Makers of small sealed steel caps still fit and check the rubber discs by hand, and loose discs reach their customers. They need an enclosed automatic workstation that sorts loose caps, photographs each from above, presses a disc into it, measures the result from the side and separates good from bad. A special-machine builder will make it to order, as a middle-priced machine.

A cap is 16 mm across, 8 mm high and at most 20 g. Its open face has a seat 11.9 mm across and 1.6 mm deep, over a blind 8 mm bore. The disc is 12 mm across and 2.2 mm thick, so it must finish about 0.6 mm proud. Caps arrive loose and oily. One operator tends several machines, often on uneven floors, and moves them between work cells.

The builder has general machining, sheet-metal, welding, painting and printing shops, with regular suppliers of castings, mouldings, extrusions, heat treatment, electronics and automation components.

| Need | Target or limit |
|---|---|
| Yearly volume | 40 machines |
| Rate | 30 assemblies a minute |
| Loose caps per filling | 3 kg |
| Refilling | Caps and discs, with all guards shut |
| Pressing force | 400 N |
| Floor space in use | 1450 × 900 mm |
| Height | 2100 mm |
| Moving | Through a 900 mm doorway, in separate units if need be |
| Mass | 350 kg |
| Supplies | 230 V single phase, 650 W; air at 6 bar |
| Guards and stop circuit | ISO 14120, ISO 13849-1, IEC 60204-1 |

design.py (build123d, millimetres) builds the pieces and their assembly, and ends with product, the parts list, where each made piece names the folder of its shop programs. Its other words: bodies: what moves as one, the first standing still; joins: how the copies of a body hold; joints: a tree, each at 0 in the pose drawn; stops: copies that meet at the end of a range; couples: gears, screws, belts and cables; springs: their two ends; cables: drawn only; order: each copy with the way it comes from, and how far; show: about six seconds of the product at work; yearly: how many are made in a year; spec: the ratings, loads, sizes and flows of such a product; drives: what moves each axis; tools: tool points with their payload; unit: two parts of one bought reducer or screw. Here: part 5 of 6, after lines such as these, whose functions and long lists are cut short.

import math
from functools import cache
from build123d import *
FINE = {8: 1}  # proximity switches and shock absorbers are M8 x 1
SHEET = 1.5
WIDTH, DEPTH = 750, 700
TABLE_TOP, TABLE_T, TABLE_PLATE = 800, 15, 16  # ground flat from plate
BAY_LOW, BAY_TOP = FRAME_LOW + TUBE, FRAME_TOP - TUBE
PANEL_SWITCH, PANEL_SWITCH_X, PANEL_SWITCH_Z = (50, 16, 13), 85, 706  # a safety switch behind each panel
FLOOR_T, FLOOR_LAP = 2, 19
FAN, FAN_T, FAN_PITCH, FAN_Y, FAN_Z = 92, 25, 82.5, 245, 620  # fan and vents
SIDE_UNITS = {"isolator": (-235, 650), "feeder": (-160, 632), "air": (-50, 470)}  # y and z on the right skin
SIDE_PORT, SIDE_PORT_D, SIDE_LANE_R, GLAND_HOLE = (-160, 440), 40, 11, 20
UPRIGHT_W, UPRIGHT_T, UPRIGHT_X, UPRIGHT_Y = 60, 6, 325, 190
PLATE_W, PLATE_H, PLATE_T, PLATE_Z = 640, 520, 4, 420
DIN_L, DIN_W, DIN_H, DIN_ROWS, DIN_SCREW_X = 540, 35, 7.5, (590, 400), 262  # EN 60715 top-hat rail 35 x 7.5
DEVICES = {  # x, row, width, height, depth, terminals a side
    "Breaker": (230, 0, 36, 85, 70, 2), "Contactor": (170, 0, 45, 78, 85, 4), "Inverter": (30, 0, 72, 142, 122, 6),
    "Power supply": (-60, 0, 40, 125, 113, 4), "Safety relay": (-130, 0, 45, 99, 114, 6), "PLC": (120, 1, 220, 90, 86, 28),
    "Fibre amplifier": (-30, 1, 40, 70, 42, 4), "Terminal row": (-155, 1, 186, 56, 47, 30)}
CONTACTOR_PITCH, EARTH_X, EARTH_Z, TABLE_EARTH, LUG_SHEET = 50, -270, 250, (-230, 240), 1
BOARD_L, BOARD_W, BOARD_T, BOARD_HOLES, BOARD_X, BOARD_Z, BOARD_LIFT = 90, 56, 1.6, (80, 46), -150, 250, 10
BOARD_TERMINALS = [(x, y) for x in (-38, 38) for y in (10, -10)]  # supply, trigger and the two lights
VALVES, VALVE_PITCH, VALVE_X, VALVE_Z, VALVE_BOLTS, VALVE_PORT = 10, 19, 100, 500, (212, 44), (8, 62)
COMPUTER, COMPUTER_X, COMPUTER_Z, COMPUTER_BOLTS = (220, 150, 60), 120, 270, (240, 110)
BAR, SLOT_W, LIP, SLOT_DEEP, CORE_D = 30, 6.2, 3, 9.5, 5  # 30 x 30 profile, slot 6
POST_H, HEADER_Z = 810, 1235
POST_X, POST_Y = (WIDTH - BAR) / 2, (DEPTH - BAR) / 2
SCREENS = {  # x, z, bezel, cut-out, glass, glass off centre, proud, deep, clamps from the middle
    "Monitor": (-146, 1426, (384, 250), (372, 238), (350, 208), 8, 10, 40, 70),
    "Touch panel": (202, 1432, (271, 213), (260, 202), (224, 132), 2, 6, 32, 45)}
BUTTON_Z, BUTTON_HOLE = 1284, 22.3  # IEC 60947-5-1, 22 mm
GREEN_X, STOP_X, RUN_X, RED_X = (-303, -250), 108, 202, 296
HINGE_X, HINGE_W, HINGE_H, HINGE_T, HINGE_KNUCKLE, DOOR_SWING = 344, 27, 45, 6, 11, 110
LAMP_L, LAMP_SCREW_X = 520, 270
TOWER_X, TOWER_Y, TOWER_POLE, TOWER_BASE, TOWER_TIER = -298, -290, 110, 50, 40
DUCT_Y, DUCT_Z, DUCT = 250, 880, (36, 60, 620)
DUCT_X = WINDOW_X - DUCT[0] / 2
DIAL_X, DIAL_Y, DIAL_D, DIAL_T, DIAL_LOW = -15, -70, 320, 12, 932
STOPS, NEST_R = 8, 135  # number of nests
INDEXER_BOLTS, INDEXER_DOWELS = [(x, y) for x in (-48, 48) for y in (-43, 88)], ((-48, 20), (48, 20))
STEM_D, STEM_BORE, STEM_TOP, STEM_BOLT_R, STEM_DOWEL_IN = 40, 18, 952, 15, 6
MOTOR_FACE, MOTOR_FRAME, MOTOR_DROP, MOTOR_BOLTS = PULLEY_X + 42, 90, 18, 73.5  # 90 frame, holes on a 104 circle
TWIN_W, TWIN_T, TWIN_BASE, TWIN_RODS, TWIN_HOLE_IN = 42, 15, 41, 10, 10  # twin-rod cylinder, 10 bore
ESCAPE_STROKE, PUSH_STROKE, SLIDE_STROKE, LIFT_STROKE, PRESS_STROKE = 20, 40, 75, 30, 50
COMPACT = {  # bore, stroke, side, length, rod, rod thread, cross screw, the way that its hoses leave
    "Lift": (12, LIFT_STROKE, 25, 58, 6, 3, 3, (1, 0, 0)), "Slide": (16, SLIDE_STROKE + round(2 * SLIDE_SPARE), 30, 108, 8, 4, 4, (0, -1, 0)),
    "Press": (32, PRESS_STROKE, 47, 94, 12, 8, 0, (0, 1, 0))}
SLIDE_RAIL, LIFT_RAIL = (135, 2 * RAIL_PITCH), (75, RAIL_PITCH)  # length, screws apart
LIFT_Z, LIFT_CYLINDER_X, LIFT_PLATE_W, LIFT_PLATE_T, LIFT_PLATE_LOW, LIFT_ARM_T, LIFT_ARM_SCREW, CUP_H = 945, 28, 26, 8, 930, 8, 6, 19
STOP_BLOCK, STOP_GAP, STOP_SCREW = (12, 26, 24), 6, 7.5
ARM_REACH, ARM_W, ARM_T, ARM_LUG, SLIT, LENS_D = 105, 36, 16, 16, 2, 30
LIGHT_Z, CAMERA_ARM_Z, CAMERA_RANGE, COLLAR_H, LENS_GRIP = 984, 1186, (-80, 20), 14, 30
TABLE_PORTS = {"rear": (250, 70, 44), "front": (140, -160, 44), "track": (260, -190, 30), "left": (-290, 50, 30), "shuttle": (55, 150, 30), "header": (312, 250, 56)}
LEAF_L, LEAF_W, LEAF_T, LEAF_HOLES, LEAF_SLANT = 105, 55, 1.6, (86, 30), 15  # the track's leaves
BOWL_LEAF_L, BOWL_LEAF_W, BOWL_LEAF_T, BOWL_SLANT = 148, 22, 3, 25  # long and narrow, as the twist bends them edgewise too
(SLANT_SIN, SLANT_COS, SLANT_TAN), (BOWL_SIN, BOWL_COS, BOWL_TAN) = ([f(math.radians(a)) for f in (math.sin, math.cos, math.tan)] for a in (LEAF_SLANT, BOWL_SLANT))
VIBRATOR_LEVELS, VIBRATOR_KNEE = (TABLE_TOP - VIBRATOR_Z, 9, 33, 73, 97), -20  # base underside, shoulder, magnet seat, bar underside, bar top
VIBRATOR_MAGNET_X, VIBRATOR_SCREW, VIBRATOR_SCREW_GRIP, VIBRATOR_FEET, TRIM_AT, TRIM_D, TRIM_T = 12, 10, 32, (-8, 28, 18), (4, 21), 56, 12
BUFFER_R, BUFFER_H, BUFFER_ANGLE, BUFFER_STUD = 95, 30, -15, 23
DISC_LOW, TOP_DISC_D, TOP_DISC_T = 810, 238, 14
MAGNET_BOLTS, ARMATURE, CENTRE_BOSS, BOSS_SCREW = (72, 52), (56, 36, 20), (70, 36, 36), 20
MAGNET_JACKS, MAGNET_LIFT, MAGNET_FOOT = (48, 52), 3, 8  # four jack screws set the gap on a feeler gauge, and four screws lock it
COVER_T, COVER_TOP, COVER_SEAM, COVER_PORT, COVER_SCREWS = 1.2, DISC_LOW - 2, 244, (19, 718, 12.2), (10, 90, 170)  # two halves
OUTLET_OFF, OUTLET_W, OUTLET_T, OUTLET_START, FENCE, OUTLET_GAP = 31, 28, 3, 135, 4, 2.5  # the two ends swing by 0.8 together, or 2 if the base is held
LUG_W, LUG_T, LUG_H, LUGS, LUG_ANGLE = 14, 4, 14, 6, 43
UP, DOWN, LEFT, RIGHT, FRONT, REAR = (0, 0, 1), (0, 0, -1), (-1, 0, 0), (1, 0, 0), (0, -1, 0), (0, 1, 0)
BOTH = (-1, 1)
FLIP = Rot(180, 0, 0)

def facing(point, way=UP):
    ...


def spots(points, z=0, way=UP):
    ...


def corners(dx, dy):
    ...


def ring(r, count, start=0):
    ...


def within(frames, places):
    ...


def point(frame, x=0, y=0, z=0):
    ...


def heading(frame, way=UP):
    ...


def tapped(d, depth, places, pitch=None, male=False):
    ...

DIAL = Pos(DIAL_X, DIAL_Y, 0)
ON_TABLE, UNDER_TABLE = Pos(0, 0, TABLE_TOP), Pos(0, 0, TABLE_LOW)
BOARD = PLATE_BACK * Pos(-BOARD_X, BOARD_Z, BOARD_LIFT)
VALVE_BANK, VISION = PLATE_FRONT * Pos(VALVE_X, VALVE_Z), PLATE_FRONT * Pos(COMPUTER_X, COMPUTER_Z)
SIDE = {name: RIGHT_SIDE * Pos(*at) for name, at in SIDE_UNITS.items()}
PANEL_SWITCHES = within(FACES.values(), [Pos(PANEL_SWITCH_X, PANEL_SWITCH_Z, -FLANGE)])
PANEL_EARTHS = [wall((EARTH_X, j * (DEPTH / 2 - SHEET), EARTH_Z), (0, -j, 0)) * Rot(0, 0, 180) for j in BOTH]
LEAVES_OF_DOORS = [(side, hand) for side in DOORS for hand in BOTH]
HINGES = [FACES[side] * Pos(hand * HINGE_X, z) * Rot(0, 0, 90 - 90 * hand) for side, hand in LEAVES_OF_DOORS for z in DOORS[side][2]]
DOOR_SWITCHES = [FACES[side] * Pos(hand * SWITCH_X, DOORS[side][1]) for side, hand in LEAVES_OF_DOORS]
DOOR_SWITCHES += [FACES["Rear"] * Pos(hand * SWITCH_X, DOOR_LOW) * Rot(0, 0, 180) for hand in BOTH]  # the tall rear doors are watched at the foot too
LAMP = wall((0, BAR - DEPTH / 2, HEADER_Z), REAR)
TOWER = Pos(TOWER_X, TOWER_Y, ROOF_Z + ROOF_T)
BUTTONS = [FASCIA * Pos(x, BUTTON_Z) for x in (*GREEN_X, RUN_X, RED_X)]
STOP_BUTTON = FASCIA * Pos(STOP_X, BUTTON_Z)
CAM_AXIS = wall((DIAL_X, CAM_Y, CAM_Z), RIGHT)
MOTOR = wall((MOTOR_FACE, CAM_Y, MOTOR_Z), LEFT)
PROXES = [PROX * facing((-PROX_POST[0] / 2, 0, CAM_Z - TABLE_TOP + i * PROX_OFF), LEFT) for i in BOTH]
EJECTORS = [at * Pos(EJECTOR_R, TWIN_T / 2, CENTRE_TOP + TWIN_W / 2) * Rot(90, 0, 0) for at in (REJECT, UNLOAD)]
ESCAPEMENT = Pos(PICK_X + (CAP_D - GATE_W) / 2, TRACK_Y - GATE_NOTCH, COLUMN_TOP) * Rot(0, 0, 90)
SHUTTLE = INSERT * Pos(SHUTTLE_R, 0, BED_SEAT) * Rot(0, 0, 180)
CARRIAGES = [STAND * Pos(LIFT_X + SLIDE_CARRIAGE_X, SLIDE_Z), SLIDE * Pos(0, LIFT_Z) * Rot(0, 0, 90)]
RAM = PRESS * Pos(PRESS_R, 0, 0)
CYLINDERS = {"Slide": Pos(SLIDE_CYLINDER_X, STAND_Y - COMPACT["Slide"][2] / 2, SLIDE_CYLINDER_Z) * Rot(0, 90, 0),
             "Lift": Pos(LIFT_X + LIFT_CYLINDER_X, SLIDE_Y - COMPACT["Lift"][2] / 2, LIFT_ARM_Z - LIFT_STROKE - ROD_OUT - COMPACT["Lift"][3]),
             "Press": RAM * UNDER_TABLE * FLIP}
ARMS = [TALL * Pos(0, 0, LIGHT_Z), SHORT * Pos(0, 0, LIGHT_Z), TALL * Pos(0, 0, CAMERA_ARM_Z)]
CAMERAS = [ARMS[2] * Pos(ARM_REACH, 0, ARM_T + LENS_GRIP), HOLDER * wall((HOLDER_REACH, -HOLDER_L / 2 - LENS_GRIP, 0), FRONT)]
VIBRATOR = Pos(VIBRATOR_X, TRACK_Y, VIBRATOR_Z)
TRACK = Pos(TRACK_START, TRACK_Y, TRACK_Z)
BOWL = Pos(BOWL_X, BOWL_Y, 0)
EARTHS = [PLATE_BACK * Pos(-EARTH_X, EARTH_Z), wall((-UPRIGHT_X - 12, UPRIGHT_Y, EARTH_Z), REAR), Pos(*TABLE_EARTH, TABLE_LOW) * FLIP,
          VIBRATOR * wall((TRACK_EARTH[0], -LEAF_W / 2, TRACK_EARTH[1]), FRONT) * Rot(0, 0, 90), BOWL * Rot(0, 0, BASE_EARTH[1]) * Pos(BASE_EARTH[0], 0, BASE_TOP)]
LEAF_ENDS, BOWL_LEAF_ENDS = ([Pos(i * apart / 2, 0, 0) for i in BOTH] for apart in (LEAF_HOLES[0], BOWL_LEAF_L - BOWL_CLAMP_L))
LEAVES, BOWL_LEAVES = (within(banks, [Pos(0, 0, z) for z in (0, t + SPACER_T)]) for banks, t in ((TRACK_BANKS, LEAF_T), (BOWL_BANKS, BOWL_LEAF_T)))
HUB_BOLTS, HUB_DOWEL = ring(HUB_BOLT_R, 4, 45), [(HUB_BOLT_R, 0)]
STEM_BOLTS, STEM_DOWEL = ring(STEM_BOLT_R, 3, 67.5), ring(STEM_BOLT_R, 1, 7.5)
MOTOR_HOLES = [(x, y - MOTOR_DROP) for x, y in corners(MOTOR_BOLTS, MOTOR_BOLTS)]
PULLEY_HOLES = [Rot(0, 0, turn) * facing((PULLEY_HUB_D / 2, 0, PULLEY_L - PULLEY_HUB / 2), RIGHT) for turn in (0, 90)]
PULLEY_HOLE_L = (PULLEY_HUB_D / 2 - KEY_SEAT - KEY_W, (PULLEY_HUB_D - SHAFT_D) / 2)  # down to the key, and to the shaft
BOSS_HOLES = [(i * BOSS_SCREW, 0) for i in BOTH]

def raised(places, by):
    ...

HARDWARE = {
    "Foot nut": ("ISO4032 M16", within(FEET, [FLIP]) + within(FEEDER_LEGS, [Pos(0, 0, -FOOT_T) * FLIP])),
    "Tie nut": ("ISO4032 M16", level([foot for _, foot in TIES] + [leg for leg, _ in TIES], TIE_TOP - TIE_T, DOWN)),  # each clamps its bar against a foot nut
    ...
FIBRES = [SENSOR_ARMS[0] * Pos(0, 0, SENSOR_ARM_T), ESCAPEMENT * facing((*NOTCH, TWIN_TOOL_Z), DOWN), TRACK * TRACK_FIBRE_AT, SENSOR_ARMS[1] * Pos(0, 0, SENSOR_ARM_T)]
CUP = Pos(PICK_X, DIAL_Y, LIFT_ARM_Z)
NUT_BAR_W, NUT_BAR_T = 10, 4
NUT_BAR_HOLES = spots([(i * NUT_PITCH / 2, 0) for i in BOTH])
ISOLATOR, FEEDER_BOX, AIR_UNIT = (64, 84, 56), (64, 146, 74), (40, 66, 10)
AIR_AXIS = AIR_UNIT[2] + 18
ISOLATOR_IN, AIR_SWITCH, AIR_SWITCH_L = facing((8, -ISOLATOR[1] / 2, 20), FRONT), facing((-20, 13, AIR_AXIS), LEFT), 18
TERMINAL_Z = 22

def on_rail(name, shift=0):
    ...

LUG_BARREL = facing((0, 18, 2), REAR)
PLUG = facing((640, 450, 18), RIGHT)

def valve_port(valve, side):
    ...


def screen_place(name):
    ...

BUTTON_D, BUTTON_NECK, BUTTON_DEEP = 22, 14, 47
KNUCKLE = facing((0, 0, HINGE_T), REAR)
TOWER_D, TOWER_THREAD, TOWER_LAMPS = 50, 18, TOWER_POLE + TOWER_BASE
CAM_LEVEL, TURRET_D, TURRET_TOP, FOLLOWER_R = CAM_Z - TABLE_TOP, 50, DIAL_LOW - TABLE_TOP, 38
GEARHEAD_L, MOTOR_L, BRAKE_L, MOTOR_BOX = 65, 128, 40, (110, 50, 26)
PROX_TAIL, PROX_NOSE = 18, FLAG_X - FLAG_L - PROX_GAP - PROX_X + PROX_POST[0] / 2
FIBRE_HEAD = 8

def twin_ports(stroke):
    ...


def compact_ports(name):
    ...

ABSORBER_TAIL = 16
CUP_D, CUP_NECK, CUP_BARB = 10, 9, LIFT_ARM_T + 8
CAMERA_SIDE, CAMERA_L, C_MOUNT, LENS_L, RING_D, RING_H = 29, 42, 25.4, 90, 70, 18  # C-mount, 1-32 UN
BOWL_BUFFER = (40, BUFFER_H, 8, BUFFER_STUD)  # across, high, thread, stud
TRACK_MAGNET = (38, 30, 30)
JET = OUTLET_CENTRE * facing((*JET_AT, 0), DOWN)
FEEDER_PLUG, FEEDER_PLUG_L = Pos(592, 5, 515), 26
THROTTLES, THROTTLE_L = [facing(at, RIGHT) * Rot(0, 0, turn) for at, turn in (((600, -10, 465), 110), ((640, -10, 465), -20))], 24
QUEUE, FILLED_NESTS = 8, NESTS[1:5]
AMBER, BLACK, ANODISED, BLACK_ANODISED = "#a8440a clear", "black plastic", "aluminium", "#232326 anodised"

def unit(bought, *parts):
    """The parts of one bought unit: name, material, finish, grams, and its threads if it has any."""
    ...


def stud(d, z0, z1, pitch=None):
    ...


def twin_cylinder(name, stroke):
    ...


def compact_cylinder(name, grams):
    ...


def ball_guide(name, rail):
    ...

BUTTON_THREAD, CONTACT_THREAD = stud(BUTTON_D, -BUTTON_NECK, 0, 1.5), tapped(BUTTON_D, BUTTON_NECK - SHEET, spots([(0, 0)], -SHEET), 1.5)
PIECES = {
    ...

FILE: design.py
    **unit("brass standoff M3, 10 high, male and female", ("Standoff", "brass", "brass", 2, stud(3, -5, 0) + tapped(3, 7, spots([(0, 0)], BOARD_LIFT)))),
    **unit("valve bank, ten stations, 24 V 1 W each: dump valve, seven 5/2 valves, vacuum ejector, air jet valve", ("Valve bank", "aluminium", ANODISED, 1900)),
    **unit("fanless vision computer, 24 V 45 W, two PoE camera ports", ("Vision computer", "aluminium", "dark grey paint", 2300)),
    **unit("panel monitor, 15.6 inch, 24 V 15 W", ("Monitor", "ABS", "#0e0e10 plastic", 2100), ("Monitor glass", "glass", "#4a5fe0 plastic", 180),
           ("Monitor pilot", "PC", "#eef4ff plastic", 0.3)),
    **unit("touch panel, 10.1 inch, 24 V 10 W", ("Touch panel", "PC-ABS", "#38383a plastic", 950), ("Touch panel glass", "glass", "#e9f1fb plastic", 70),
           ("Touch panel pilot", "PC", "#c8743c plastic", 0.1)),
    **unit("screw clamp that hooks into a panel screen", ("Screen clamp", "steel", "zinc steel", 12)),
    **unit("ring terminal M4 for 2.5 mm2", ("Earth lug", "copper", "tin", 1)),
    **unit("mains plug with earth, 230 V 16 A", ("Mains plug", "PVC", BLACK, 45)),
    **unit("machine push button, 22 mm, 24 V, 1 NO + 1 NC", ("Button bezel", "zinc", "chrome", 22, BUTTON_THREAD), ("Green button", "PC", "#17753f plastic", 3), ("Run button", "PC", "#6cf5ae plastic", 3),
           ("Red button", "PC", "#8e1522 plastic", 3), ("Button contacts", "PA6", "grey plastic", 30, CONTACT_THREAD)),
    **unit("emergency stop, 22 mm, head 40, twist release, 2 NC", ("Emergency stop bezel", "zinc", "chrome", 22, BUTTON_THREAD), ("Emergency stop head", "PA6", "#b01e2e plastic", 14),
           ("Emergency stop contacts", "PA6", "grey plastic", 32, CONTACT_THREAD)),
    **unit("profile hinge 54 x 45 with a stop at 110 degrees", ("Hinge post leaf", "zinc", "black paint", 45), ("Hinge door leaf", "zinc", "black paint", 38)),
    **unit("bow handle, holes 86 apart", ("Handle", "PA6-GF30", BLACK, 30)),
    **unit("magnetic door catch, 20 N", ("Catch", "PA6", BLACK, 18)),
    **unit("clip-on strike plate, spring clip for a 5 mm door", ("Strike", "steel", "black paint", 12)),
    **unit("coded safety switch, two channels, 24 V", ("Door switch", "PBT", "#4a3a36 plastic", 22)),
    **unit("coded magnet for a safety switch, self-adhesive", ("Switch magnet", "PBT", "#4a3a36 plastic", 8)),
    **unit("sliding nut M5 for slot 6", ("Slot nut", "steel", "zinc steel", 4, tapped(5, NUT_BAR_T, spots([(0, 0)])))),
    **unit("double sliding nut M5, holes 25 apart, for slot 6", ("Nut bar", "steel", "zinc steel", 11, tapped(5, NUT_BAR_T, NUT_BAR_HOLES))),
    **unit("LED work lamp, 520 long, 24 V 8 W", ("Work lamp", "aluminium", "white plastic", 190)),
    **unit("LED signal tower, three tiers, 24 V 3 W", ("Tower pole", "PC-ABS", "#b9b6a8 plastic", 160, stud(20, -TOWER_THREAD, 0, 1.5)), ("Tower green lamp", "PC", "green plastic", 35),
           ("Tower amber lamp", "PC", "orange plastic", 35), ("Tower red lamp", "PC", "red plastic", 35)),
    **unit("lock nut M20 x 1.5", ("Tower nut", "PA6", BLACK, 3, tapped(20, 6, spots([(0, 0)]), 1.5))),
    **unit("cable duct 36 x 60 with lid, self-adhesive", ("Duct", "PVC", "grey plastic", 240)),
    **unit("roller cam indexing gearbox, centres 60, 8 stops, 270 degree cam, fixed hollow stem, oil bath, 40 N m",
           ("Indexer housing", "cast iron", "#c9c6b8 paint", 8500, tapped(8, 18, spots(INDEXER_BOLTS, 0, DOWN)) + tapped(4, 10, spots(STEM_BOLTS, STEM_TOP - TABLE_TOP))),
           ("Turret", "steel", "steel", 1600, tapped(6, 11.5, spots(HUB_BOLTS, TURRET_TOP))), ("Cam shaft", "steel", "steel", 950),
           ("Turret bearing cup", "bearing steel", "steel", 70), ("Turret bearing cone", "bearing steel", "steel", 120), ("Cam bearing cup", "bearing steel", "steel", 45),
           ("Cam bearing cone", "bearing steel", "steel", 80), ("Turret seal", "rubber NBR", "black rubber", 15), ("Cam seal", "rubber NBR", "black rubber", 5)),
    **unit("induction gear motor, 3 x 230 V, 90 W, 1400 rpm, 10:1, 4.9 N m, with spring-applied brake",
           ("Gear motor", "aluminium", "dark grey paint", 5200, tapped(8, 18, spots(MOTOR_HOLES))), ("Motor shaft", "steel", "steel", 110)),
    **unit("DIN 6885 A key 5 x 5 x 20", ("Key", "steel", "steel", 4)),
    **unit("flanged pulley HTD 5M, 40 teeth, 15 bore with keyway", ("Pulley", "aluminium", ANODISED, 170, [tapped(5, deep, [at])[0] for at, deep in zip(PULLEY_HOLES, PULLEY_HOLE_L)])),
    **unit("toothed belt HTD 550-5M-15", ("Belt", "rubber CR", "black rubber", 32)),
    **unit("inductive proximity switch M8 x 1, range 2 mm on steel, 24 V", ("Proximity switch", "brass", "nickel", 12, stud(8, -PROX_NOSE, PROX_TAIL, FINE[8]))),
    **unit("diffuse fibre head M4", ("Fibre head", "brass", "nickel", 2, stud(4, -5.5, 0))),
    **twin_cylinder("Pusher", PUSH_STROKE), **twin_cylinder("Escapement", ESCAPE_STROKE),
    **compact_cylinder("Slide", 190), **compact_cylinder("Lift", 80), **compact_cylinder("Press", 370),
    **ball_guide("Slide", SLIDE_RAIL), **ball_guide("Lift", LIFT_RAIL),
    **unit("shock absorber M8 x 1, stroke 4, with stop sleeve", ("Shock absorber", "steel", "blackened steel", 11, stud(8, -STOP_BLOCK[0] - STOP_GAP, ABSORBER_TAIL, FINE[8]))),
    **unit("suction cup 10 on an M5 stem with hose barb", ("Cup stem", "brass", "nickel", 6, stud(5, 0, LIFT_ARM_T)), ("Suction cup", "rubber NBR", "black rubber", 0.4)),
    **unit("long ball bush with a square flange, for a 20 rod", ("Ball bush", "bearing steel", "steel", 260)),
    **unit("DIN 705 set collar 20", ("Collar", "steel", "zinc steel", 50, tapped(6, 6, [facing((-16, 0, COLLAR_H / 2), LEFT)]))),
    **unit("macro lens, C-mount, barrel 30", ("Lens", "aluminium", "black paint", 130, stud(C_MOUNT, 0, 4, 25.4 / 32))),
    **unit("GigE camera, 5 Mpixel, C-mount, PoE 3 W", ("Camera", "aluminium", "grey paint", 90, tapped(C_MOUNT, 5, [FLIP], 25.4 / 32))),
    **unit("LED ring light 70, white, 24 V 5 W", ("Ring light", "aluminium", ANODISED, 90), ("Diffuser", "PC", "#fff6dc plastic", 15)),
    **unit("rubber buffer 40 x 30, 45 Shore, M8 stud and tapped hole", ("Bowl buffer", "rubber NR", "black rubber", 65, stud(8, BUFFER_H, BUFFER_H + BOWL_BUFFER[3]) + tapped(8, 8, [FLIP]))),
    **unit("vibrator magnet, electromagnetic actuator, 230 V 20 VA, 150 N", ("Track magnet", "electrical steel", "black paint", 260, tapped(4, 10, spots([(i * VIBRATOR_SCREW, 0) for i in BOTH], 0, DOWN))),
           ("Track armature", "electrical steel", "steel", 80, tapped(4, 8, spots([(i * VIBRATOR_SCREW, 0) for i in BOTH])))),
    **unit("vibrator magnet, electromagnetic actuator, 230 V 120 VA, 300 N, on a foot with jack holes",
           ("Bowl magnet", "electrical steel", "steel", 1450, tapped(6, MAGNET_FOOT, spots(corners(*MAGNET_JACKS), MAGNET_FOOT))), ("Bowl coil", "copper", "copper", 520),
           ("Bowl armature", "electrical steel", "steel", 310, tapped(6, 15, spots(BOSS_HOLES)))),
    **unit("air nozzle M5 with a push-in end for 4 mm hose", ("Air jet", "brass", "nickel", 5, stud(5, 0.2 - OUTLET_T, 0))),
    "Cap": {"bought": "steel cap 16 x 8, the work piece", "material": "steel", "finish": "zinc steel", "grams": 10, "prop": True},
    "Sealing disc": {"bought": "rubber disc 12 x 2.2, the work piece", "material": "rubber NBR", "finish": "black rubber", "grams": 0.3, "prop": True},
}


# ================================================================ what moves as one
def n(name, *numbers):
    return [f"{name}-{k}" for k in numbers]


def span(name, first, last):
    return n(name, *range(first, last + 1))


def every(name):
    return span(name, 1, len(HARDWARE[name][1]))


def one(*names):
    return [f"{name}-1" for name in names]


DOOR_NAMES = ("front left door", "front right door", "rear right door", "rear left door")
DOOR_COPIES = n("Front door", 1, 2) + n("Rear door", 1, 2)
STRIKES, SWITCH_MAGNETS = [(k, k + 4) for k in range(1, 5)], [(1,), (2,), (3, 5), (4, 6)]
BOWL_SHELL = one("Bowl floor", "Bowl boss", "Bowl cone", "Lower wall", "Lower step", "Lower flight", "Middle wall", "Upper step", "Middle flight", "Upper wall", "Upper flight", "Outer track", "Inner fence", "Outer fence",
                 "Wiper", "Scallop ledge", "Long strut") + n("Deflector", 1, 2)
BODIES = {
    "frame": one("Table"),
    **{name: [DOOR_COPIES[k]] + n("Handle", k + 1) + n("Switch magnet", *SWITCH_MAGNETS[k]) + n("Strike", *STRIKES[k]) + span("Door hinge screw", 4 * k + 1, 4 * k + 4) + span("Nut bar", 2 * k + 9, 2 * k + 10)
       + [copy for piece in ("Hinge door leaf", "Handle screw", "Handle nut") for copy in span(piece, 2 * k + 1, 2 * k + 2)] for k, name in enumerate(DOOR_NAMES)},
    "dial": one("Dial", "Turret", "Dial dowel", "Sealing disc") + n("Turret bearing cone", 1, 2) + span("Nest", 1, STOPS) + every("Dial screw") + every("Nest screw") + every("Nest dowel") + every("Nest magnet") + span("Cap", 1, 4),
    "cam": one("Cam shaft", "Key", "Pulley", "Cam flag", "Flag set screw") + n("Pulley set screw", 1, 2) + n("Cam bearing cone", 1, 2),
    "motor": one("Motor shaft") + n("Key", 2) + n("Pulley", 2) + n("Pulley set screw", 3, 4),
    "reject": one("Pusher rods", "Ejector finger") + n("Finger screw", 1, 2),
    "unload": n("Pusher rods", 2) + n("Ejector finger", 2) + n("Finger screw", 3, 4),
    "shuttle": n("Pusher rods", 3) + one("Shuttle") + every("Shuttle screw") + n("Tool washer", 3, 4),
    "escapement": one("Escapement rods", "Escapement gate", "Gate magnet") + every("Gate screw") + n("Tool washer", 1, 2) + n("Fibre head", 2) + n("Cap", 5),
    "slide": one("Slide carriage", "Slide rod", "Slide plate", "Slide rod screw", "Lift rail", "Lift cylinder") + span("Carriage screw", 1, 4) + span("Guide rail screw", 5, 8) + every("Lift cylinder screw"),
    "lift": one("Lift carriage", "Lift rod", "Lift plate", "Lift arm", "Cup stem", "Suction cup") + span("Carriage screw", 5, 8) + every("Lift arm screw"),
    "press": one("Press rod", "Yoke", "Crosshead", "Punch", "Setter") + n("Guide rod", 1, 2) + every("Ram screw") + every("Punch screw"),
    "camera": n("Clamp arm", 3) + one("Lens", "Camera") + n("Pinch screw", 5, 6),
    "track": one("Track bar", "Track armature", "Track", "Track cover") + n("Leaf spacer", 3, 4) + n("Leaf clamp", 3, 4) + span("Leaf screw", 5, 8) + span("Lock washer", 5, 8) + every("Track armature screw") + every("Track screw")
    + every("Track cover screw") + n("Fibre head", 3) + span("Cap", 6, 5 + QUEUE),
    "bowl": one("Top disc", "Centre boss", "Bowl armature", "Centre bolt", "Air jet") + BOWL_SHELL + n("Strut", 1, 2) + span("Selector", 1, 4) + span("Rim lug", 1, LUGS) + every("Rim screw")
    + [copy for piece in ("Spring post", "Bowl leaf spacer", "Bowl leaf clamp", "Bowl leaf screw", "Bowl lock washer") for copy in n(piece, 4, 5, 6)] + every("Disc post screw") + every("Bowl armature screw"),
}


def joined(how, firsts, seconds):
    """Pairs the two lists; a list of one goes with all of the other."""
    count = max(len(firsts), len(seconds))
    return [[a, b, how] for a, b in zip(firsts * (count // len(firsts)), seconds * (count // len(seconds)))]


CLIPPED = {1: one("Breaker", "Inverter", "Power supply", "Safety relay") + n("Contactor", 1, 2), 2: one("PLC", "Fibre amplifier", "Terminal row")}
STRUT_COPIES = n("Strut", 1, 2) + one("Long strut")
GROMMET_COPIES = span("Small grommet", 1, 3) + n("Middle grommet", 1, 2) + one("Large grommet")
JOINS = [
    # MIG welds on the cabinet and the stand
    *joined("weld", span("Cabinet cross rail", 1, 4), n("Cabinet leg", 1, 2)), *joined("weld", span("Cabinet cross rail", 1, 4), n("Cabinet leg", 3, 4)),
    *joined("weld", span("Cabinet side rail", 1, 4), n("Cabinet leg", 1, 3)), *joined("weld", span("Cabinet side rail", 1, 4), n("Cabinet leg", 2, 4)),
    *joined("weld", span("Foot plate", 1, 4), span("Cabinet leg", 1, 4)), *joined("weld", span("Table pad", 1, 6), n("Cabinet cross rail", 3, 4)),
    *joined("weld", one("Cabinet floor"), n("Cabinet cross rail", 1, 2) + n("Cabinet side rail", 1, 2) + n("Upright", 1, 2) + one("Shelf")),
    *joined("weld", n("Upright", 1, 2), n("Cabinet side rail", 3, 4)), *joined("weld", n("Stop strip", 1, 2), n("Cabinet cross rail", 3, 4)),
    *joined("weld", span("Panel pin", 1, 4), n("Cabinet cross rail", 1, 2)), *joined("weld", one("Left skin", "Right skin"), span("Cabinet side rail", 1, 4)),
    *joined("weld", span("Stand rail", 1, 8), n("Stand leg", 1, 3, 4, 2)), *joined("weld", span("Stand rail", 1, 8), n("Stand leg", 2, 1, 3, 4)),
    *joined("weld", span("Stand foot", 1, 4), span("Stand leg", 1, 4)), *joined("weld", one("Stand top"), span("Stand rail", 5, 8)),
    *joined("weld", n("Earth stud", 1, 2), n("Access panel", 1, 2)),
    # TIG welds on the bowl and the chutes
    *joined("weld", one("Bowl floor"), one("Bowl boss", "Bowl cone", "Lower wall") + span("Rim lug", 1, LUGS)),
    *joined("weld", one("Lower wall"), one("Lower step", "Lower flight")), *joined("weld", one("Middle wall"), one("Lower step", "Upper step", "Middle flight")),
    *joined("weld", one("Upper wall"), one("Upper step", "Upper flight", "Wiper", "Scallop ledge", "Outer track") + STRUT_COPIES),
    *joined("weld", one("Upper step"), STRUT_COPIES), *joined("weld", one("Middle wall"), STRUT_COPIES), *joined("weld", n("Deflector", 1, 2), one("Lower step", "Upper step")),
    *joined("weld", one("Outer track"), one("Inner fence", "Outer fence") + STRUT_COPIES + span("Selector", 1, 4)), *joined("weld", n("Chute", 1, 2), n("Chute tab", 1, 2)),
    *joined("snap", GROMMET_COPIES, one("Table")), *joined("snap", span("Gasket", 1, 4), span("Side rail", 1, 4)),
    *joined("snap", span("Latch case", 1, 4), n("Access panel", 1, 1, 2, 2)), *joined("snap", span("Recessed pull", 1, 4), n("Access panel", 1, 1, 2, 2)),
    *joined("snap", one("Side grommet"), one("Right skin")), *[join for row, devices in CLIPPED.items() for join in joined("snap", devices, n("DIN rail", row))],
    *[join for leaf, strikes in zip(DOOR_COPIES, STRIKES) for join in joined("clamp", n("Strike", *strikes), [leaf])],
    *joined("clamp", span("Screen clamp", 1, 8), n("Monitor", 1, 1, 1, 1) + n("Touch panel", 1, 1, 1, 1)),
    *joined("glue", one("Monitor glass", "Touch panel glass") + n("Diffuser", 1, 2), one("Monitor", "Touch panel") + n("Ring light", 1, 2)),  # bonded by their makers
    *joined("glue", one("Monitor pilot", "Touch panel pilot"), one("Monitor", "Touch panel")),  # lenses, bonded into the bezels by their makers
    *[join for leaf, magnets in zip(DOOR_COPIES, SWITCH_MAGNETS) for join in joined("glue", n("Switch magnet", *magnets), [leaf])],
    *joined("glue", n("Panel actuator", 1, 2), n("Access panel", 1, 2)), *joined("glue", one("Duct"), one("Right window")),
    *joined("glue", every("Nest magnet") + one("Gate magnet"), span("Nest", 1, STOPS) + one("Escapement gate")), *joined("glue", one("Magazine tube"), one("Magazine foot", "Magazine collar")),
    # The dowels are m6 in reamed H7 holes, a light drive fit; blind holes keep them in. Both are drawn at the nominal size
    *joined("press", every("Station dowel"), n("Indexer housing", 1, 1) + n("Column", 1, 1, 2, 2) + n("Transfer stand", 1, 1)), *joined("press", every("Nest dowel") + one("Dial dowel"), one("Dial")),
    *joined("press", one("Centre dowel", "Sealing disc"), one("Indexer housing") + n("Cap", 4)),
    *joined("clamp", n("Clamp arm", 1, 2, 1, 2, 3) + n("Lens holder", 1, 1), one("Tall post", "Short post") + n("Ring light", 1, 2) + one("Lens", "Short post") + n("Lens", 2)),
    *joined("rests", n("Bin", 1, 2), one("Shelf")), *joined("magnet", span("Cap", 1, 4), span("Nest magnet", 2, 5)),
    *joined("magnet", n("Cap", 5), one("Gate magnet")), *joined("rests", span("Cap", 6, 5 + QUEUE), one("Track")), *joined("rests", one("Magazine floor"), one("Shuttle bed")),
]


# ================================================================ axes
def joint(name, kind, at, axis, limits=None, on="frame", **more):
    return {"name": name, "type": kind, "on": on, "moves": name, "at": point(at), "axis": axis, **({"range": limits} if limits else {}), **more}


BOWL_TWIST, TRACK_THROW = 0.35, 0.2
# Latches, locks, buttons, isolator, castors and fan move only within their bought units, and the access panels lift off; none has a joint here
JOINTS = [
    joint("dial", "hinge", DIAL * Pos(0, 0, DIAL_LOW), UP),
    joint("cam", "hinge", CAM_AXIS, RIGHT),
    joint("motor", "hinge", MOTOR, RIGHT),
    # Bowl and track have no bearings: they swing on their leaves. The bowl twists against its base and rises 0.25 as it turns clockwise; the base's recoil is left out
    joint("bowl", "hinge", BOWL * Pos(0, 0, DISC_LOW), UP, [-BOWL_TWIST, BOWL_TWIST]),
    joint("track", "slide", TRACK, (-SLANT_COS, 0, SLANT_SIN), [-TRACK_THROW, TRACK_THROW]),
    joint("escapement", "slide", ESCAPEMENT * Pos(0, 0, TWIN_T / 2), REAR, [0, ESCAPE_STROKE]),
    joint("slide", "slide", CARRIAGES[0], LEFT, [0, SLIDE_STROKE]),
    joint("lift", "slide", CARRIAGES[1], DOWN, [0, LIFT_STROKE], on="slide"),
    joint("press", "slide", RAM * ON_TABLE, DOWN, [0, PRESS_STROKE]),
    *[joint(name, "slide", at * Pos(0, 0, TWIN_T / 2), heading(at, RIGHT), [0, PUSH_STROKE]) for name, at in zip(("reject", "unload", "shuttle"), (*EJECTORS, SHUTTLE))],
    # With its pinch screw slack the camera also swings about its post
    joint("camera", "slide", ARMS[2], UP, list(CAMERA_RANGE), holds_by=["Clamp arm-3", "Tall post-1"]),
    # Shut, each door is held by two magnetic catches; open, it swings by hand
    *[joint(name, "hinge", HINGES[2 * k] * KNUCKLE, (0, 0, LEAVES_OF_DOORS[k][1]), [0, DOOR_SWING], holds_by="hand") for k, name in enumerate(DOOR_NAMES)],
]
# The dial: 4.9 N m at the cam x 3.4 (least ratio of a 270 degree modified sine) x 0.9 = 15 N m; 45 degrees take 0.32 s.
# Cylinders: piston area x 5.5 bar, rated after friction. Magnets: their pull x the tangent of the leaves' slant, at the leaves.
DRIVES = [
    {"joint": "dial", "by": one("Gear motor", "Motor shaft"), "rated": 15, "peak": 22, "speed": 140, "brake": True},
    {"joint": "bowl", "by": one("Bowl magnet", "Bowl armature"), "rated": 11, "peak": 12, "speed": 110},
    {"joint": "track", "by": one("Track magnet", "Track armature"), "rated": 35, "peak": 39, "speed": 110},
    {"joint": "escapement", "by": one("Escapement cylinder", "Escapement rods"), "rated": 50, "peak": 86, "speed": 135},
    {"joint": "slide", "by": one("Slide cylinder", "Slide rod"), "rated": 75, "peak": 110, "speed": 300},
    {"joint": "lift", "by": one("Lift cylinder", "Lift rod"), "rated": 42, "peak": 62, "speed": 200},
    {"joint": "press", "by": one("Press cylinder", "Press rod"), "rated": 400, "peak": 442, "speed": 100},
    *[{"joint": name, "by": n("Pusher cylinder", k) + n("Pusher rods", k), "rated": 50, "peak": 86, "speed": 200} for k, name in enumerate(("reject", "unload", "shuttle"), 1)],
]
# Bowl: six leaves of 2250 N m/rad (1150 flatwise, 980 edgewise, 120 in torsion) between bowl (0.33 kg m2) and base (0.15) are in tune at 54 Hz, and are run at about 52.
# At full swing they bear 170 N/mm2, and each M10 joint 28 N m of the 55 that its friction holds. The caps are thrown at 1.6 g, 21 to 30 degrees steep, and climb at 20 to 60 mm/s.
# Track: four leaves of 154 N/mm under 1.9 kg are in tune at 91 Hz, and are run at about 88; they bear 45 N/mm2 and throw at 1.6 g. All leaves are flat and unstressed at rest.
SPRINGS = [{"copy": f"{name}-{k}", "from": ["frame", point(at * ends[0], z=t / 2)], "to": [body, point(at * ends[1], z=t / 2)]}
           for name, body, leaves, ends, t in (("Leaf", "track", LEAVES, LEAF_ENDS, LEAF_T), ("Bowl leaf", "bowl", BOWL_LEAVES, BOWL_LEAF_ENDS, BOWL_LEAF_T)) for k, at in enumerate(leaves, 1)]

# ================================================================ cables and hoses
GREY_LEAD, BLACK_LEAD, BLUE_WIRE, EARTH_WIRE, WHITE_HOSE, BLUE_HOSE = "grey rubber", "black rubber", "blue rubber", "#9bb52a rubber", "white rubber", "#2f6fd0 rubber"
TRUNK_Y, TRUNK_Z, OVER_TABLE, HEADER_TRUNK, BEND, FREE_BEND = 150, 706, TABLE_TOP + 40, 1545, 4, 20
CHANNELS = {(0, 1): 700, (0, -1): 482, (1, 1): 482, (1, -1): 318}  # wiring runs above and below each row


def on(body, *points):
    return [(body, at) for at in points]


def cable(d, finish, *way, bend=BEND):
    """Straight runs between the points, with each corner rounded at so many diameters, as far as there is room."""
    stops = [(at[0], Vector(at[1])) if isinstance(at[0], str) else ("frame", Vector(at)) for at in way]
    runs = [b - a for (_, a), (_, b) in zip(stops, stops[1:])]
    ways = [run.normalized() for run in runs]
    halves = [0, *[math.tan(math.radians(a.get_angle(b)) / 2) for a, b in zip(ways, ways[1:])], 0]
    room = [0.98 * run.length / max(a + b, 1e-6) for run, a, b in zip(runs, halves, halves[1:])]
    through = [(*stops[0], ways[0])]
    for k, (body, at) in enumerate(stops[1:-1], 1):
        back = min(bend * d, room[k - 1], room[k]) * halves[k]
        through += [(body, at - ways[k - 1] * back, ways[k - 1]), (body, at + ways[k] * back, ways[k])] if back > 0.5 else [(body, at, ways[k])]
    through.append((*stops[-1], ways[-1]))
    return {"d": d, "finish": finish, "through": [[body, [round(v, 2) for v in at], [round(v, 4) for v in to]] for body, at, to in through]}


def lead(frame, length=24):
    """A cable's first run, straight out of its socket."""
    return [point(frame), point(frame, z=length)]


def terminal(name, k, side, lane=0, shift=0):
    """From a device's k-th terminal from the left, above or below, to the wiring run."""
    _, row, w, h, _, poles = DEVICES[name]
    x, y, z = point(on_rail(name, shift), w / 2 - (k + 0.5) * w / poles, side * h / 2, TERMINAL_Z)
    return [(x, y, z), (x, y, CHANNELS[row, side] + lane)]


def wire(d, finish, start, end):
    """Joins two terminals; between different runs it passes left of the rows."""
    (_, y, a), (_, _, b) = start[-1], end[-1]
    beside = [(-DIN_L / 2 - 16, y + 14, a), (-DIN_L / 2 - 16, y + 14, b)] if a != b else []
    return cable(d, finish, *start, *beside, *end[::-1])


def rise(start, z):
    """From a terminal of the lower row, past the upper row or straight up, to a height over the mounting plate."""
    (x, y, _), (_, _, run) = start
    if run > DIN_ROWS[0] or x < -160:
        return [start[0], (x, y, z)]
    gap = (-96 if x < 60 else 78 if x < 150 else 275) + (x % 15 - 7) / 1.5
    return [*start, (gap, y, run), (gap, y, z)] if abs(gap - x) > 40 else [start[0], (x, y, run - 14), (gap, y, run + 40), (gap, y, z)]


def lane(port, k):
    """Six cables lie in a ring in each of the table's holes, and a seventh in its middle."""
    x, y, d = TABLE_PORTS.get(port, (DIAL_X, DIAL_Y, STEM_BORE + 4))
    dx, dy = (ring(d / 2 - 5.5, 6) + [(0, 0)])[k]
    return x + dx, y + dy


def routed(source, port, k, top, *way):
    """From the switchgear or the valves, under the table, up through one of its holes, and on along the way (given from its far end)."""
    (x, y), (sx, sy, z) = lane(port, k), source[-1]
    trunk = [(sx, TRUNK_Y + 4 * k, z)] * (sy > UPRIGHT_Y and port != "shuttle") + [(x, min(sy, TRUNK_Y + 4 * k), z)] * (abs(x - sx) > 45 and abs(y - sy) > 45 and port != "shuttle")
    return [*source, *trunk, (x, y, z), (x, y, top), *way[::-1]]


def from_valve(valve, side, z):
    x, y, low = point(VALVE_BANK * valve_port(valve, side))
    out = y - 28 + 8 * side
    return [(x, y, low), (x, out, low), (x, out, z)]


def to_header(source, k, *way):
    """Up the duct at the right window, and along under the roof."""
    x, y, _ = TABLE_PORTS["header"]
    y, duct = y + 7 * (k - 3), DUCT_X - 4
    return [*source, (x + 5, y, source[-1][2]), (x + 5, y, TABLE_TOP + 15), (duct, y, DUCT_Z - 10), (duct, y, HEADER_TRUNK - 7 * (3 - k)), *way]


def along_header(k, x, y):
    z = HEADER_TRUNK - 7 * (3 - k)
    return [(POST_X - 25, y, z), (x, y, z)]


def side_port(k):
    """Through the bushing in the right skin, from outside."""
    dy, dz = ring(SIDE_LANE_R, 6)[k]
    return [(WIDTH / 2 + out, SIDE_PORT[0] + dy, SIDE_PORT[1] + dz) for out in (36 + 5 * k, -40 - 7 * k)]


def from_side(k, z):
    """On from the bushing to a height over the mounting plate."""
    x, _, low = side_port(k)[1]
    return [(x - 20, 90, low), (x - 20, 90, z)]


def over_plate(end):
    (x, y, _), (_, _, z) = end
    return [(x, TRUNK_Y - 20, z), *end[::-1]]


def field(k, lane_z):
    return rise(terminal("Terminal row", k, 1), TRUNK_Z + lane_z)


def feeder_socket(k):
    return lead(SIDE["feeder"] * facing((-18 + 12 * k, -FEEDER_BOX[1] / 2, 50 - 14 * (k % 2)), FRONT), 50)


def behind(place, deep, x=0, y=0):
    return lead(place * facing((x, y, -deep), DOWN), 30)


def over_dial(frame, k, height):
    """A loop from a socket on the centre plate into the stem."""
    start, corner = lead(frame, 17)
    return "stem", k, height, start, corner, (*corner[:2], height)


def down_to(port, k, frame, length=24, z=OVER_TABLE):
    """Straight out of the socket, then down to just above the table."""
    start, (x, y, high) = lead(frame, length)
    return port, k, z - 14, start, *[(x, y, high)] * (heading(frame) != DOWN), (x, y, z + 20 * (high > z + 60))


def trailing(body, k, frame, length, top):
    """A loop from a moving part, up and over the transfer stand."""
    start, (x, y, z) = lead(frame, length)
    return "rear", k, top, *on(body, start, *[(x, y, z)] * (heading(frame) != UP), (x, y, top))


def reed_socket(name):
    _, _, side, length, *_ = COMPACT[name]
    return CYLINDERS[name] * facing((2 - side / 2, 0, length * (name == "Press")), UP if name == "Press" else DOWN)


def twin_reed_socket(frame, stroke):
    return frame * facing((-TWIN_BASE - stroke, 0, TWIN_T / 2), LEFT)


def board_socket(k):
    return lead(BOARD * Pos(*BOARD_TERMINALS[k], BOARD_T + 4), 22)


def from_board(k, z):
    start, (x, y, low) = board_socket(2 + k)
    return [start, (x, y, low), (-DIN_L / 2 - 8 * k, y, low), (-DIN_L / 2 - 8 * k, y, z)]

def from_computer(k, z):
    x, y, top = point(VISION, 100 - 14 * k, COMPUTER[1] / 2, 24)
    return [(x, y, top), (x, y, top + 30), (x + 40, y, top + 90), (x + 40, y, z)]


def under_plate(start, x, y, *way):
    """From the lower wiring run, under the mounting plate, to its front."""
    sx, sy, _ = start[0]
    low = (BAY_LOW + FLOOR_T + PLATE_Z - PLATE_H / 2) / 2
    return [start[0], (sx, sy, low), (sx, y, low) if abs(x - sx) > 45 else (x, y, low), *[(x, y, low)] * (abs(x - sx) > 45), *way]


TWIN_PORTS = {name: within([at], twin_ports(stroke)) for name, at, stroke in
              (("reject", EJECTORS[0], PUSH_STROKE), ("unload", EJECTORS[1], PUSH_STROKE), ("shuttle", SHUTTLE, PUSH_STROKE), ("escapement", ESCAPEMENT, ESCAPE_STROKE))}
COMPACT_PORTS = {name: within([at], compact_ports(name)) for name, at in CYLINDERS.items()}
MOTOR_GLAND = MOTOR * facing((-MOTOR_BOX[1] / 2, -MOTOR_DROP - MOTOR_FRAME / 2 - 12, -MOTOR_BOX[0]), LEFT)
COIL_LEAD = BOWL * Rot(0, 0, COVER_SEAM + COVER_PORT[0]) * facing((ARMATURE[1] / 2 + 10, 0, COVER_PORT[1]), RIGHT)
TRACK_COIL = VIBRATOR * facing((VIBRATOR_MAGNET_X, -TRACK_MAGNET[1] / 2 - 8, VIBRATOR_LEVELS[2] + TRACK_MAGNET[2] - 6), FRONT)
CAMERA_PLUGS = [CAMERAS[0] * facing((-7, 0, CAMERA_L + 5), LEFT), CAMERAS[1] * facing((0, -7, CAMERA_L + 5), FRONT)]
LIGHT_SOCKETS = [at * facing((ARM_REACH - RING_D / 2, 0, -RING_H / 4), LEFT) for at in ARMS[:2]]
FIBRE_TAILS = raised(FIBRES, FIBRE_HEAD)
SWITCH_ENDS = [[at * facing((i * 25, -8, -BAR / 2), (i, 0, 0)) for i in BOTH] for at in DOOR_SWITCHES]
PANEL_SWITCH_ENDS = [[lead(at * facing((i * PANEL_SWITCH[0] / 2, 0, PANEL_SWITCH[2] / 2), (i, 0, 0)), 25) for i in BOTH] for at in PANEL_SWITCHES]
BUTTON_BACKS = [behind(at, BUTTON_DEEP, 5, 10) for at in BUTTONS]
LUG_TAILS = [lead(at * LUG_BARREL) for at in EARTHS + raised(PANEL_EARTHS, LUG_SHEET)]
VALVE_END, VALVE_PLUG = VALVE_BANK * facing((VALVE_BOLTS[0] / 2 + 6, 0, 12), RIGHT), VALVE_BANK * facing((-VALVE_BOLTS[0] / 2 - 6, 0, 12), LEFT)
CONTACTOR_OUT = rise(terminal("Contactor", 2, -1, 22, -CONTACTOR_PITCH), 712)
AIR_OUT = SIDE["air"] * facing((-20, 0, AIR_AXIS), LEFT)


def hanging(frame, length, low, *way):
    """Straight out of the socket, and down to a height."""
    start, (x, y, z) = lead(frame, length)
    return [start, *[(x, y, z)] * (heading(frame) != DOWN), (x, y, low), *way]


def from_panel(start, z):
    """From a panel's switch in under the stop strip, and up to a height under the table."""
    x, y, low = start[1]
    y -= math.copysign(45, y)
    return [*start, (x, y, low), (x, y, z)]


def dropped(start, k):
    """From a socket under a side unit into the bushing."""
    outer, inner = side_port(k)
    return [*start, (outer[0], outer[1], outer[2] + 45), outer, inner]


MAINS = [
    cable(8, BLACK_LEAD, *hanging(SIDE["isolator"] * ISOLATOR_IN, 30, 260, (470, -227, 130), (490, -210, 4), (620, -60, 4), (590, 200, 4), (540, 400, 4), point(PLUG, z=-50), point(PLUG)), bend=FREE_BEND / 2),
    cable(7, BLACK_LEAD, *lead(SIDE["isolator"] * FLIP, 36), (WIDTH / 2 - 36, 100, SIDE_UNITS["isolator"][1]), *over_plate(terminal("Breaker", 1, 1))),
    wire(5, BLACK_LEAD, terminal("Breaker", 1, -1, -9), terminal("Power supply", 3, -1, -9)),
    wire(5, BLACK_LEAD, terminal("Breaker", 0, -1, 16), terminal("Contactor", 1, -1, 16)),
    wire(5, BLACK_LEAD, terminal("Contactor", 2, 1, -30), terminal("Contactor", 2, 1, -30, -CONTACTOR_PITCH)),
    wire(5, BLACK_LEAD, terminal("Contactor", 1, -1, 9, -CONTACTOR_PITCH), terminal("Inverter", 5, -1, 9)),
    wire(5, BLACK_LEAD, terminal("Breaker", 1, -1, -20), terminal("Inverter", 4, -1, -20)),
    cable(6, BLACK_LEAD, *dropped(feeder_socket(0), 1), *from_side(1, 712), (CONTACTOR_OUT[-1][0], TRUNK_Y - 20, 712), *CONTACTOR_OUT[::-1]),
    cable(7, GREY_LEAD, *lead(MOTOR_GLAND, 50), (point(MOTOR_GLAND)[0], point(MOTOR_GLAND, z=50)[1], 716), *over_plate(terminal("Inverter", 5, 1, 16))),
    cable(6, BLACK_LEAD, *lead(COIL_LEAD, 156), *lead(FEEDER_PLUG * Pos(0, 0, FEEDER_PLUG_L), 50)[::-1]),
    cable(6, BLACK_LEAD, *lead(FEEDER_PLUG * FLIP * Pos(0, 0, FEEDER_PLUG_L), 60), (575, -20, 300), (490, -120, 300), (*feeder_socket(3)[0][:2], 440), feeder_socket(3)[0], bend=FREE_BEND / 2),
    cable(4, BLACK_LEAD, *dropped(feeder_socket(1), 2), (*lane("track", 0), side_port(2)[1][2]), (*lane("track", 0), OVER_TABLE - 20), (215, -160, 850), (222, -150, 900), *lead(TRACK_COIL, 32)[::-1]),
    cable(3, EARTH_WIRE, *lead(SIDE["isolator"] * Pos(0, 6, 0) * FLIP, 28), (WIDTH / 2 - 28, 100, 656), (300, 122, 722), (field(14, 16)[-1][0], 122, 722), *field(14, 16)[::-1]),
    cable(3, EARTH_WIRE, *LUG_TAILS[3], (LUG_TAILS[3][1][0], -140, 850), (250, -150, 900), *lead(TRACK_COIL * Pos(-5, 0, 0), 24)[::-1]),
    cable(3, EARTH_WIRE, *LUG_TAILS[4], (*LUG_TAILS[4][1][:2], 708), *lead(COIL_LEAD * Pos(0, -7, 0), 24)[::-1]),
    # The panels' leads are long enough to set a panel down beside the machine.
    cable(3, EARTH_WIRE, *LUG_TAILS[5], (-300, -290, 146), (-320, -200, 146), (-280, -100, 146), (-320, 0, 146), (-290, 110, 146), (-290, 230, 146), (-250, 230, CHANNELS[1, -1] - 16), *terminal("Terminal row", 2, -1, -16)[::-1]),
    cable(3, EARTH_WIRE, *LUG_TAILS[6], (-250, 290, 146), (0, 290, 146), (0, 245, 146), (-225, 245, 146), (-225, 245, CHANNELS[1, -1] - 24), *terminal("Terminal row", 3, -1, -24)[::-1]),
    cable(3, EARTH_WIRE, *LUG_TAILS[0], (EARTH_X, LUG_TAILS[0][1][1] + 20, CHANNELS[1, -1]), *terminal("Terminal row", 0, -1)[::-1]),
    cable(3, EARTH_WIRE, *LUG_TAILS[1], (-UPRIGHT_X, 230, CHANNELS[1, -1] - 8), *terminal("Terminal row", 1, -1, -8)[::-1]),
    cable(3, EARTH_WIRE, *LUG_TAILS[2], (*LUG_TAILS[2][1][:2], 740), *field(0, -10)[::-1]),
    wire(3, EARTH_WIRE, terminal("Power supply", 0, -1, 22), terminal("Terminal row", 20, 1, 22)),
]
CONTROL = [
    wire(5, BLUE_WIRE, terminal("Power supply", 1, -1, 14), terminal("Terminal row", 22, 1, 14)),
    wire(4, BLUE_WIRE, terminal("Safety relay", 5, -1, 6), terminal("Terminal row", 15, 1, 6)),
    wire(8, GREY_LEAD, terminal("Terminal row", 24, -1, -6), terminal("PLC", 6, -1, -6)),
    wire(4, BLUE_WIRE, terminal("Safety relay", 1, -1, -2), terminal("PLC", 0, 1, -2)),
    wire(4, BLUE_WIRE, terminal("Safety relay", 5, 1, -16), terminal("Contactor", 0, 1, -16, -CONTACTOR_PITCH)),
    wire(4, BLUE_WIRE, terminal("Safety relay", 4, 1, -10), terminal("Contactor", 0, 1, -10)),
    wire(4, BLUE_WIRE, terminal("Safety relay", 4, -1, 30), terminal("Inverter", 1, -1, 30)),
    cable(4, BLACK_LEAD, *from_panel(PANEL_SWITCH_ENDS[1][0], TRUNK_Z + 40), *rise(terminal("Safety relay", 1, 1), TRUNK_Z + 40)[::-1]),
    cable(4, BLACK_LEAD, *from_panel(PANEL_SWITCH_ENDS[0][1], TRUNK_Z + 58), (PANEL_SWITCH_ENDS[0][1][1][0], TRUNK_Y, TRUNK_Z + 58), *from_panel(PANEL_SWITCH_ENDS[1][1], TRUNK_Z + 58)[::-1]),
    wire(4, BLUE_WIRE, terminal("Inverter", 0, -1, -16), terminal("PLC", 4, 1, -16)),
    wire(4, BLUE_WIRE, terminal("Fibre amplifier", 1, -1, 12), terminal("PLC", 1, -1, 12)),
    cable(4, GREY_LEAD, *board_socket(0), (*board_socket(0)[1][:2], 335), terminal("Terminal row", 21, -1)[0]),
    cable(4, GREY_LEAD, *board_socket(1), (terminal("PLC", 10, -1)[0][0], *board_socket(1)[1][1:]), terminal("PLC", 10, -1)[0]),
    *[cable(d, GREY_LEAD, *under_plate(source, x, UPRIGHT_Y - 50, (x, UPRIGHT_Y - 50, COMPUTER_Z - COMPUTER[1] / 2))) for d, source, x in ((5, terminal("Terminal row", 29, -1), 40), (5, terminal("PLC", 20, -1), 100))],
    cable(7, GREY_LEAD, *lead(VALVE_PLUG, 40), (*point(VALVE_PLUG, z=40)[:2], TRUNK_Z + 8), *rise(terminal("PLC", 7, 1, 0), TRUNK_Z + 8)[::-1]),
    cable(3, BLUE_WIRE, *lead(VALVE_PLUG * Pos(0, 14, 0), 55), (*point(VALVE_PLUG * Pos(0, 14, 0), z=55)[:2], TRUNK_Z - 8), *rise(terminal("Safety relay", 3, 1), TRUNK_Z - 8)[::-1]),
    cable(3, BLACK_LEAD, *lead(SIDE["air"] * AIR_SWITCH * Pos(0, 0, AIR_SWITCH_L), 25), (WIDTH / 2 + 75, -150, 470), *side_port(4), *from_side(4, TRUNK_Z + 22), *field(16, 22)[::-1]),
    cable(4, GREY_LEAD, *dropped(feeder_socket(2), 0), *from_side(0, TRUNK_Z), *rise(terminal("PLC", 27, 1, -20), TRUNK_Z)[::-1]),
    cable(3, BLACK_LEAD, (-WIDTH / 2 + SHEET + FAN_T, FAN_Y + FAN / 2 - 10, FAN_Z - 20), (-300, FAN_Y + FAN / 2 - 10, FAN_Z - 20), (terminal("Terminal row", 1, 1)[0][0], 240, 540), *terminal("Terminal row", 1, 1)[::-1]),
]
HEADER = [
    cable(7, BLACK_LEAD, *to_header(from_computer(0, 722), 0, *along_header(0, -100, -255), (-100, -255, 1440), behind(screen_place("Monitor"), SCREENS["Monitor"][7], 46, 14)[0])),
    cable(6, GREY_LEAD, *to_header(rise(terminal("PLC", 24, 1, -12), 716), 1, *along_header(1, 202, -270), (202, -270, 1432), behind(screen_place("Touch panel"), SCREENS["Touch panel"][7])[0])),
    cable(6, GREY_LEAD, *to_header(field(2, 0), 2, along_header(2, 0, -262)[0], (POST_X - 25, -262, BUTTON_Z + 60), *BUTTON_BACKS[3][::-1])),
    *[cable(5, GREY_LEAD, *behind(BUTTONS[k + 1], BUTTON_DEEP, -5, -10), *behind(BUTTONS[k], BUTTON_DEEP, 5, -10)[::-1]) for k in range(3)],
    cable(5, "yellow rubber", *to_header(rise(terminal("Safety relay", 0, 1), 714), 3, *along_header(3, STOP_X + 5, -245), (STOP_X + 5, -245, BUTTON_Z + 10), behind(STOP_BUTTON, BUTTON_DEEP, 5, 10)[0])),
    cable(5, GREY_LEAD, *to_header(field(3, 16), 4, *along_header(4, TOWER_X, -235)[:1], (TOWER_X, -235, HEADER_TRUNK + 7), (TOWER_X, TOWER_Y, HEADER_TRUNK + 7), point(TOWER, z=-TOWER_THREAD))),
    cable(4, "white rubber", *to_header(field(4, 24), 5, along_header(5, 0, -225)[0], (POST_X - 25, -225, HEADER_Z + 7), (LAMP_L / 2 + 50, -300, HEADER_Z + 7), *lead(LAMP * facing((-LAMP_L / 2, 7, 7), LEFT))[::-1])),
    cable(4, BLACK_LEAD, *to_header(rise(terminal("Safety relay", 2, 1), 738), 6, (200, 300, HEADER_TRUNK + 21), *lead(SWITCH_ENDS[2][0], 50)[::-1])),
    cable(4, BLACK_LEAD, *lead(SWITCH_ENDS[3][1], 30), (-131, 280, HEADER_TRUNK + 25), (-131, -285, HEADER_TRUNK + 25), (-131, -285, HEADER_Z - 23), *lead(SWITCH_ENDS[0][0], 30)[::-1]),
    *[cable(4, BLACK_LEAD, *lead(DOOR_SWITCHES[k] * facing((0, -8, -BAR / 2 - 7), DOWN)), *lead(DOOR_SWITCHES[k + 1] * facing((0, -8, -BAR / 2 - 7), DOWN))[::-1]) for k in (0, 2, 4)],
]
SENSORS = [
    cable(5, BLACK_LEAD, *routed(from_computer(1, 730), "rear", 6, 880, *on("camera", point(CAMERA_PLUGS[0]), point(CAMERA_PLUGS[0], z=60), (270, 70, 1330)), (262, 60, 1170), (185, 60, 1000)), bend=2 * BEND),
    cable(5, BLACK_LEAD, *routed(from_computer(2, 758), *down_to("left", 3, CAMERA_PLUGS[1]))),
    cable(4, BLACK_LEAD, *routed(from_board(0, 744), *down_to("shuttle", 5, LIGHT_SOCKETS[0]))),
    cable(4, BLACK_LEAD, *routed(from_board(1, 750), *down_to("left", 5, LIGHT_SOCKETS[1], 20, 880))),
    *[cable(3, BLACK_LEAD, *routed(field(5 + k, 30 + 4 * k), "left", k, point(at)[2], *lead(at * Pos(0, 0, PROX_TAIL), 70))) for k, at in enumerate(PROXES)],
    cable(2.2, BLACK_LEAD, *routed(rise(terminal("Fibre amplifier", 0, 1, -26), 752), "stem", 6, 1030, *lead(FIBRE_TAILS[0], 58))),
    cable(2.2, BLACK_LEAD, *routed(rise(terminal("Fibre amplifier", 1, 1, -22), 756), "front", 1, 860, *on("escapement", *lead(FIBRE_TAILS[1], 40)))),
    cable(2.2, BLACK_LEAD, *routed(rise(terminal("Fibre amplifier", 2, 1, -18), 760), "track", 3, 900, *on("track", *lead(FIBRE_TAILS[2], 50)))),
    cable(2.2, BLACK_LEAD, *routed(rise(terminal("Fibre amplifier", 3, 1, -14), 764), *down_to("shuttle", 4, FIBRE_TAILS[3], 30))),
    cable(4, BLACK_LEAD, *routed(rise(terminal("Safety relay", 2, -1, 26), 742), "shuttle", 0, point(SWITCH_ENDS[4][1])[2], *lead(SWITCH_ENDS[4][1], 40), (150, 280, point(SWITCH_ENDS[4][1])[2]))),
    *[cable(2.5, BLACK_LEAD, *routed(field(7 + k, 40 + 4 * k), "stem", 3 + k, point(at)[2], point(at))) for k, at in enumerate(twin_reed_socket(at, PUSH_STROKE) for at in EJECTORS)],
    cable(2.5, BLACK_LEAD, *routed(field(9, 48), *down_to("shuttle", 1, twin_reed_socket(SHUTTLE, PUSH_STROKE), 14))),
    cable(2.5, BLACK_LEAD, *routed(field(10, 52), *down_to("front", 5, twin_reed_socket(ESCAPEMENT, ESCAPE_STROKE), 14), (156, -206, 828))),
    cable(2.5, BLACK_LEAD, *routed(field(11, 56), "front", 2, 865, *lead(reed_socket("Slide"), 12), (93, -60, 865))),
    cable(2.5, BLACK_LEAD, *routed(field(12, 60), *trailing("slide", 4, CYLINDERS["Lift"] * facing((0, -COMPACT["Lift"][2] / 2, 50), FRONT), 11, 1070))),
    cable(2.5, BLACK_LEAD, *field(13, -14), (-100, 110, 692), *lead(CYLINDERS["Press"] * facing((-COMPACT["Press"][2] / 2 + 2, 0, 50), LEFT), 30)[::-1]),
]
HOSES = [
    cable(8, BLUE_HOSE, *lead(AIR_OUT, 20), (WIDTH / 2 + 70, -125, 450), (WIDTH / 2 + 60, *side_port(3)[0][1:]), side_port(3)[1], (280, point(VALVE_END)[1], 440), *lead(VALVE_END, 60)[::-1]),
    *[cable(4, WHITE_HOSE, *routed(from_valve(valve, side, 724 + 5 * k), *over_dial(port, k, 1050 + 12 * j)), bend=2 * BEND)
      for j, (valve, side, k, port) in enumerate(zip((0, 0, 1, 1), BOTH * 2, (2, 1, 5, 0), TWIN_PORTS["reject"] + TWIN_PORTS["unload"]))],
    *[cable(4, BLUE_HOSE, *from_valve(2, side, point(port)[2] - 30 * (side > 0))[:2], (*from_valve(2, side, 0)[1][:2], 690 + 20 * side), *lead(port, 40)[::-1]) for side, port in zip((1, -1), COMPACT_PORTS["Press"])],
    *[cable(4, BLUE_HOSE, *routed(from_valve(3, side, 735 + 6 * side), *down_to("shuttle", k, port))) for side, k, port in zip(BOTH, (3, 2), TWIN_PORTS["shuttle"])],
    *[cable(4, BLUE_HOSE, *routed(from_valve(4, side, 738 + 6 * side), *down_to("front", k, port))) for side, k, port in zip(BOTH, (6, 4), TWIN_PORTS["escapement"])],
    *[cable(4, BLUE_HOSE, *routed(from_valve(5, side, 726 + 3 * side), "front", k, 826, *lead(port, 18), (140 + 8 * side, -80, 826))) for side, k, port in zip(BOTH, (3, 0), COMPACT_PORTS["Slide"])],
    *[cable(4, WHITE_HOSE, *routed(from_valve(6, side, 735 + 6 * side), *trailing("slide", k, port, 26 - 5 * side, 1040 - 8 * side)), bend=2 * BEND) for side, k, port in zip(BOTH, (0, 5), COMPACT_PORTS["Lift"])],
    cable(4, WHITE_HOSE, *routed(from_valve(7, 1, 722), *trailing("lift", 3, CUP * Pos(0, 0, CUP_BARB), 40, 1090)), bend=2 * BEND),
    cable(4, WHITE_HOSE, *on("bowl", *lead(JET * Pos(0, 0, 14), 60)), (632, -70, 640), (700, -45, 465), *lead(THROTTLES[1] * Pos(0, 0, THROTTLE_L), 36)[::-1], bend=FREE_BEND),
    cable(4, WHITE_HOSE, point(THROTTLES[1]), point(THROTTLES[0], z=THROTTLE_L)),
    cable(4, WHITE_HOSE, *lead(THROTTLES[0] * FLIP, 25), (540, -90, 380), (480, -160, 400), *side_port(5), (260, 60, 430), *from_valve(8, -1, 0)[1::-1], bend=FREE_BEND / 2),
]
# Supplies and circuits
#   230 V AC, 10 A: plug, isolator, leakage breaker (3 x 1.5 mm2). It feeds the power supply (0.8 A) and the inverter (2.2 A), and through two contactors in series the feeder controller (0.7 A) and the brake (0.1 A).
#   24 V DC, 6.5 A: power supply, terminal row (2.5 mm2), which fuses the thin leads at 2 A. Loads, 5.6 A in all: computer 1.9, valves 0.4, monitor 0.6, touch panel 0.4, PLC and sensors 0.6, safety relay and coils 0.6, lights 1.0, fan 0.1.
#   Air, 5.5 bar: air unit, 8 mm hose, dump valve of the bank, 4 mm hoses to each cylinder port, the cup and the jet. Check valves hold the press when the air is dumped.
#   Gear motor (0.6 A, 1.5 A peak) and its brake: the inverter and its brake relay, which the second contactor feeds; one 7 x 0.75 mm2 cable. The PLC gives the inverter its run signal.
#   Bowl magnet (0.5 A) and track magnet (0.1 A): the feeder controller's two channels, 3 x 0.75 mm2 each, with earth; the PLC starts them.
#   Cam position (two proximity switches; no encoder), the seven cylinders' reed switches and the pressure switch: terminal row, then PLC inputs. Four fibre heads (gate, track, emptied nest, magazine): amplifier, then PLC inputs.
#   Ten valves: PLC outputs, one multicore. Ring lights (0.2 A each): the light board's two MOSFETs, triggered by the PLC.
#   Cameras (PoE) and monitor: vision computer, linked to the PLC by Ethernet. Touch panel: PLC. Buttons, tower, work lamp and fan: terminal row.
#   Emergency stop, six door switches and two panel switches in series: safety relay, which opens both channels of the inverter's safe torque off and drops the dump valve and both contactors; the brake falls in.
#   Earth: plug, isolator, terminal row; from there to studs on mounting plate, frame, table and both access panels, and with the magnets' cables to both feeder bases.
#   A cable with several cores is drawn as one, and leaves its device at one terminal
CABLES = MAINS + CONTROL + HEADER + SENSORS + HOSES


# ================================================================ order of assembly
def put(copies, way=UP, travel=40, **more):
    return {"put": copies, "from": way, "travel": travel, **more}


def led(copies, *moves):
    return {"put": copies, "path": moves}


def first(copy):
    return {"put": [copy]}
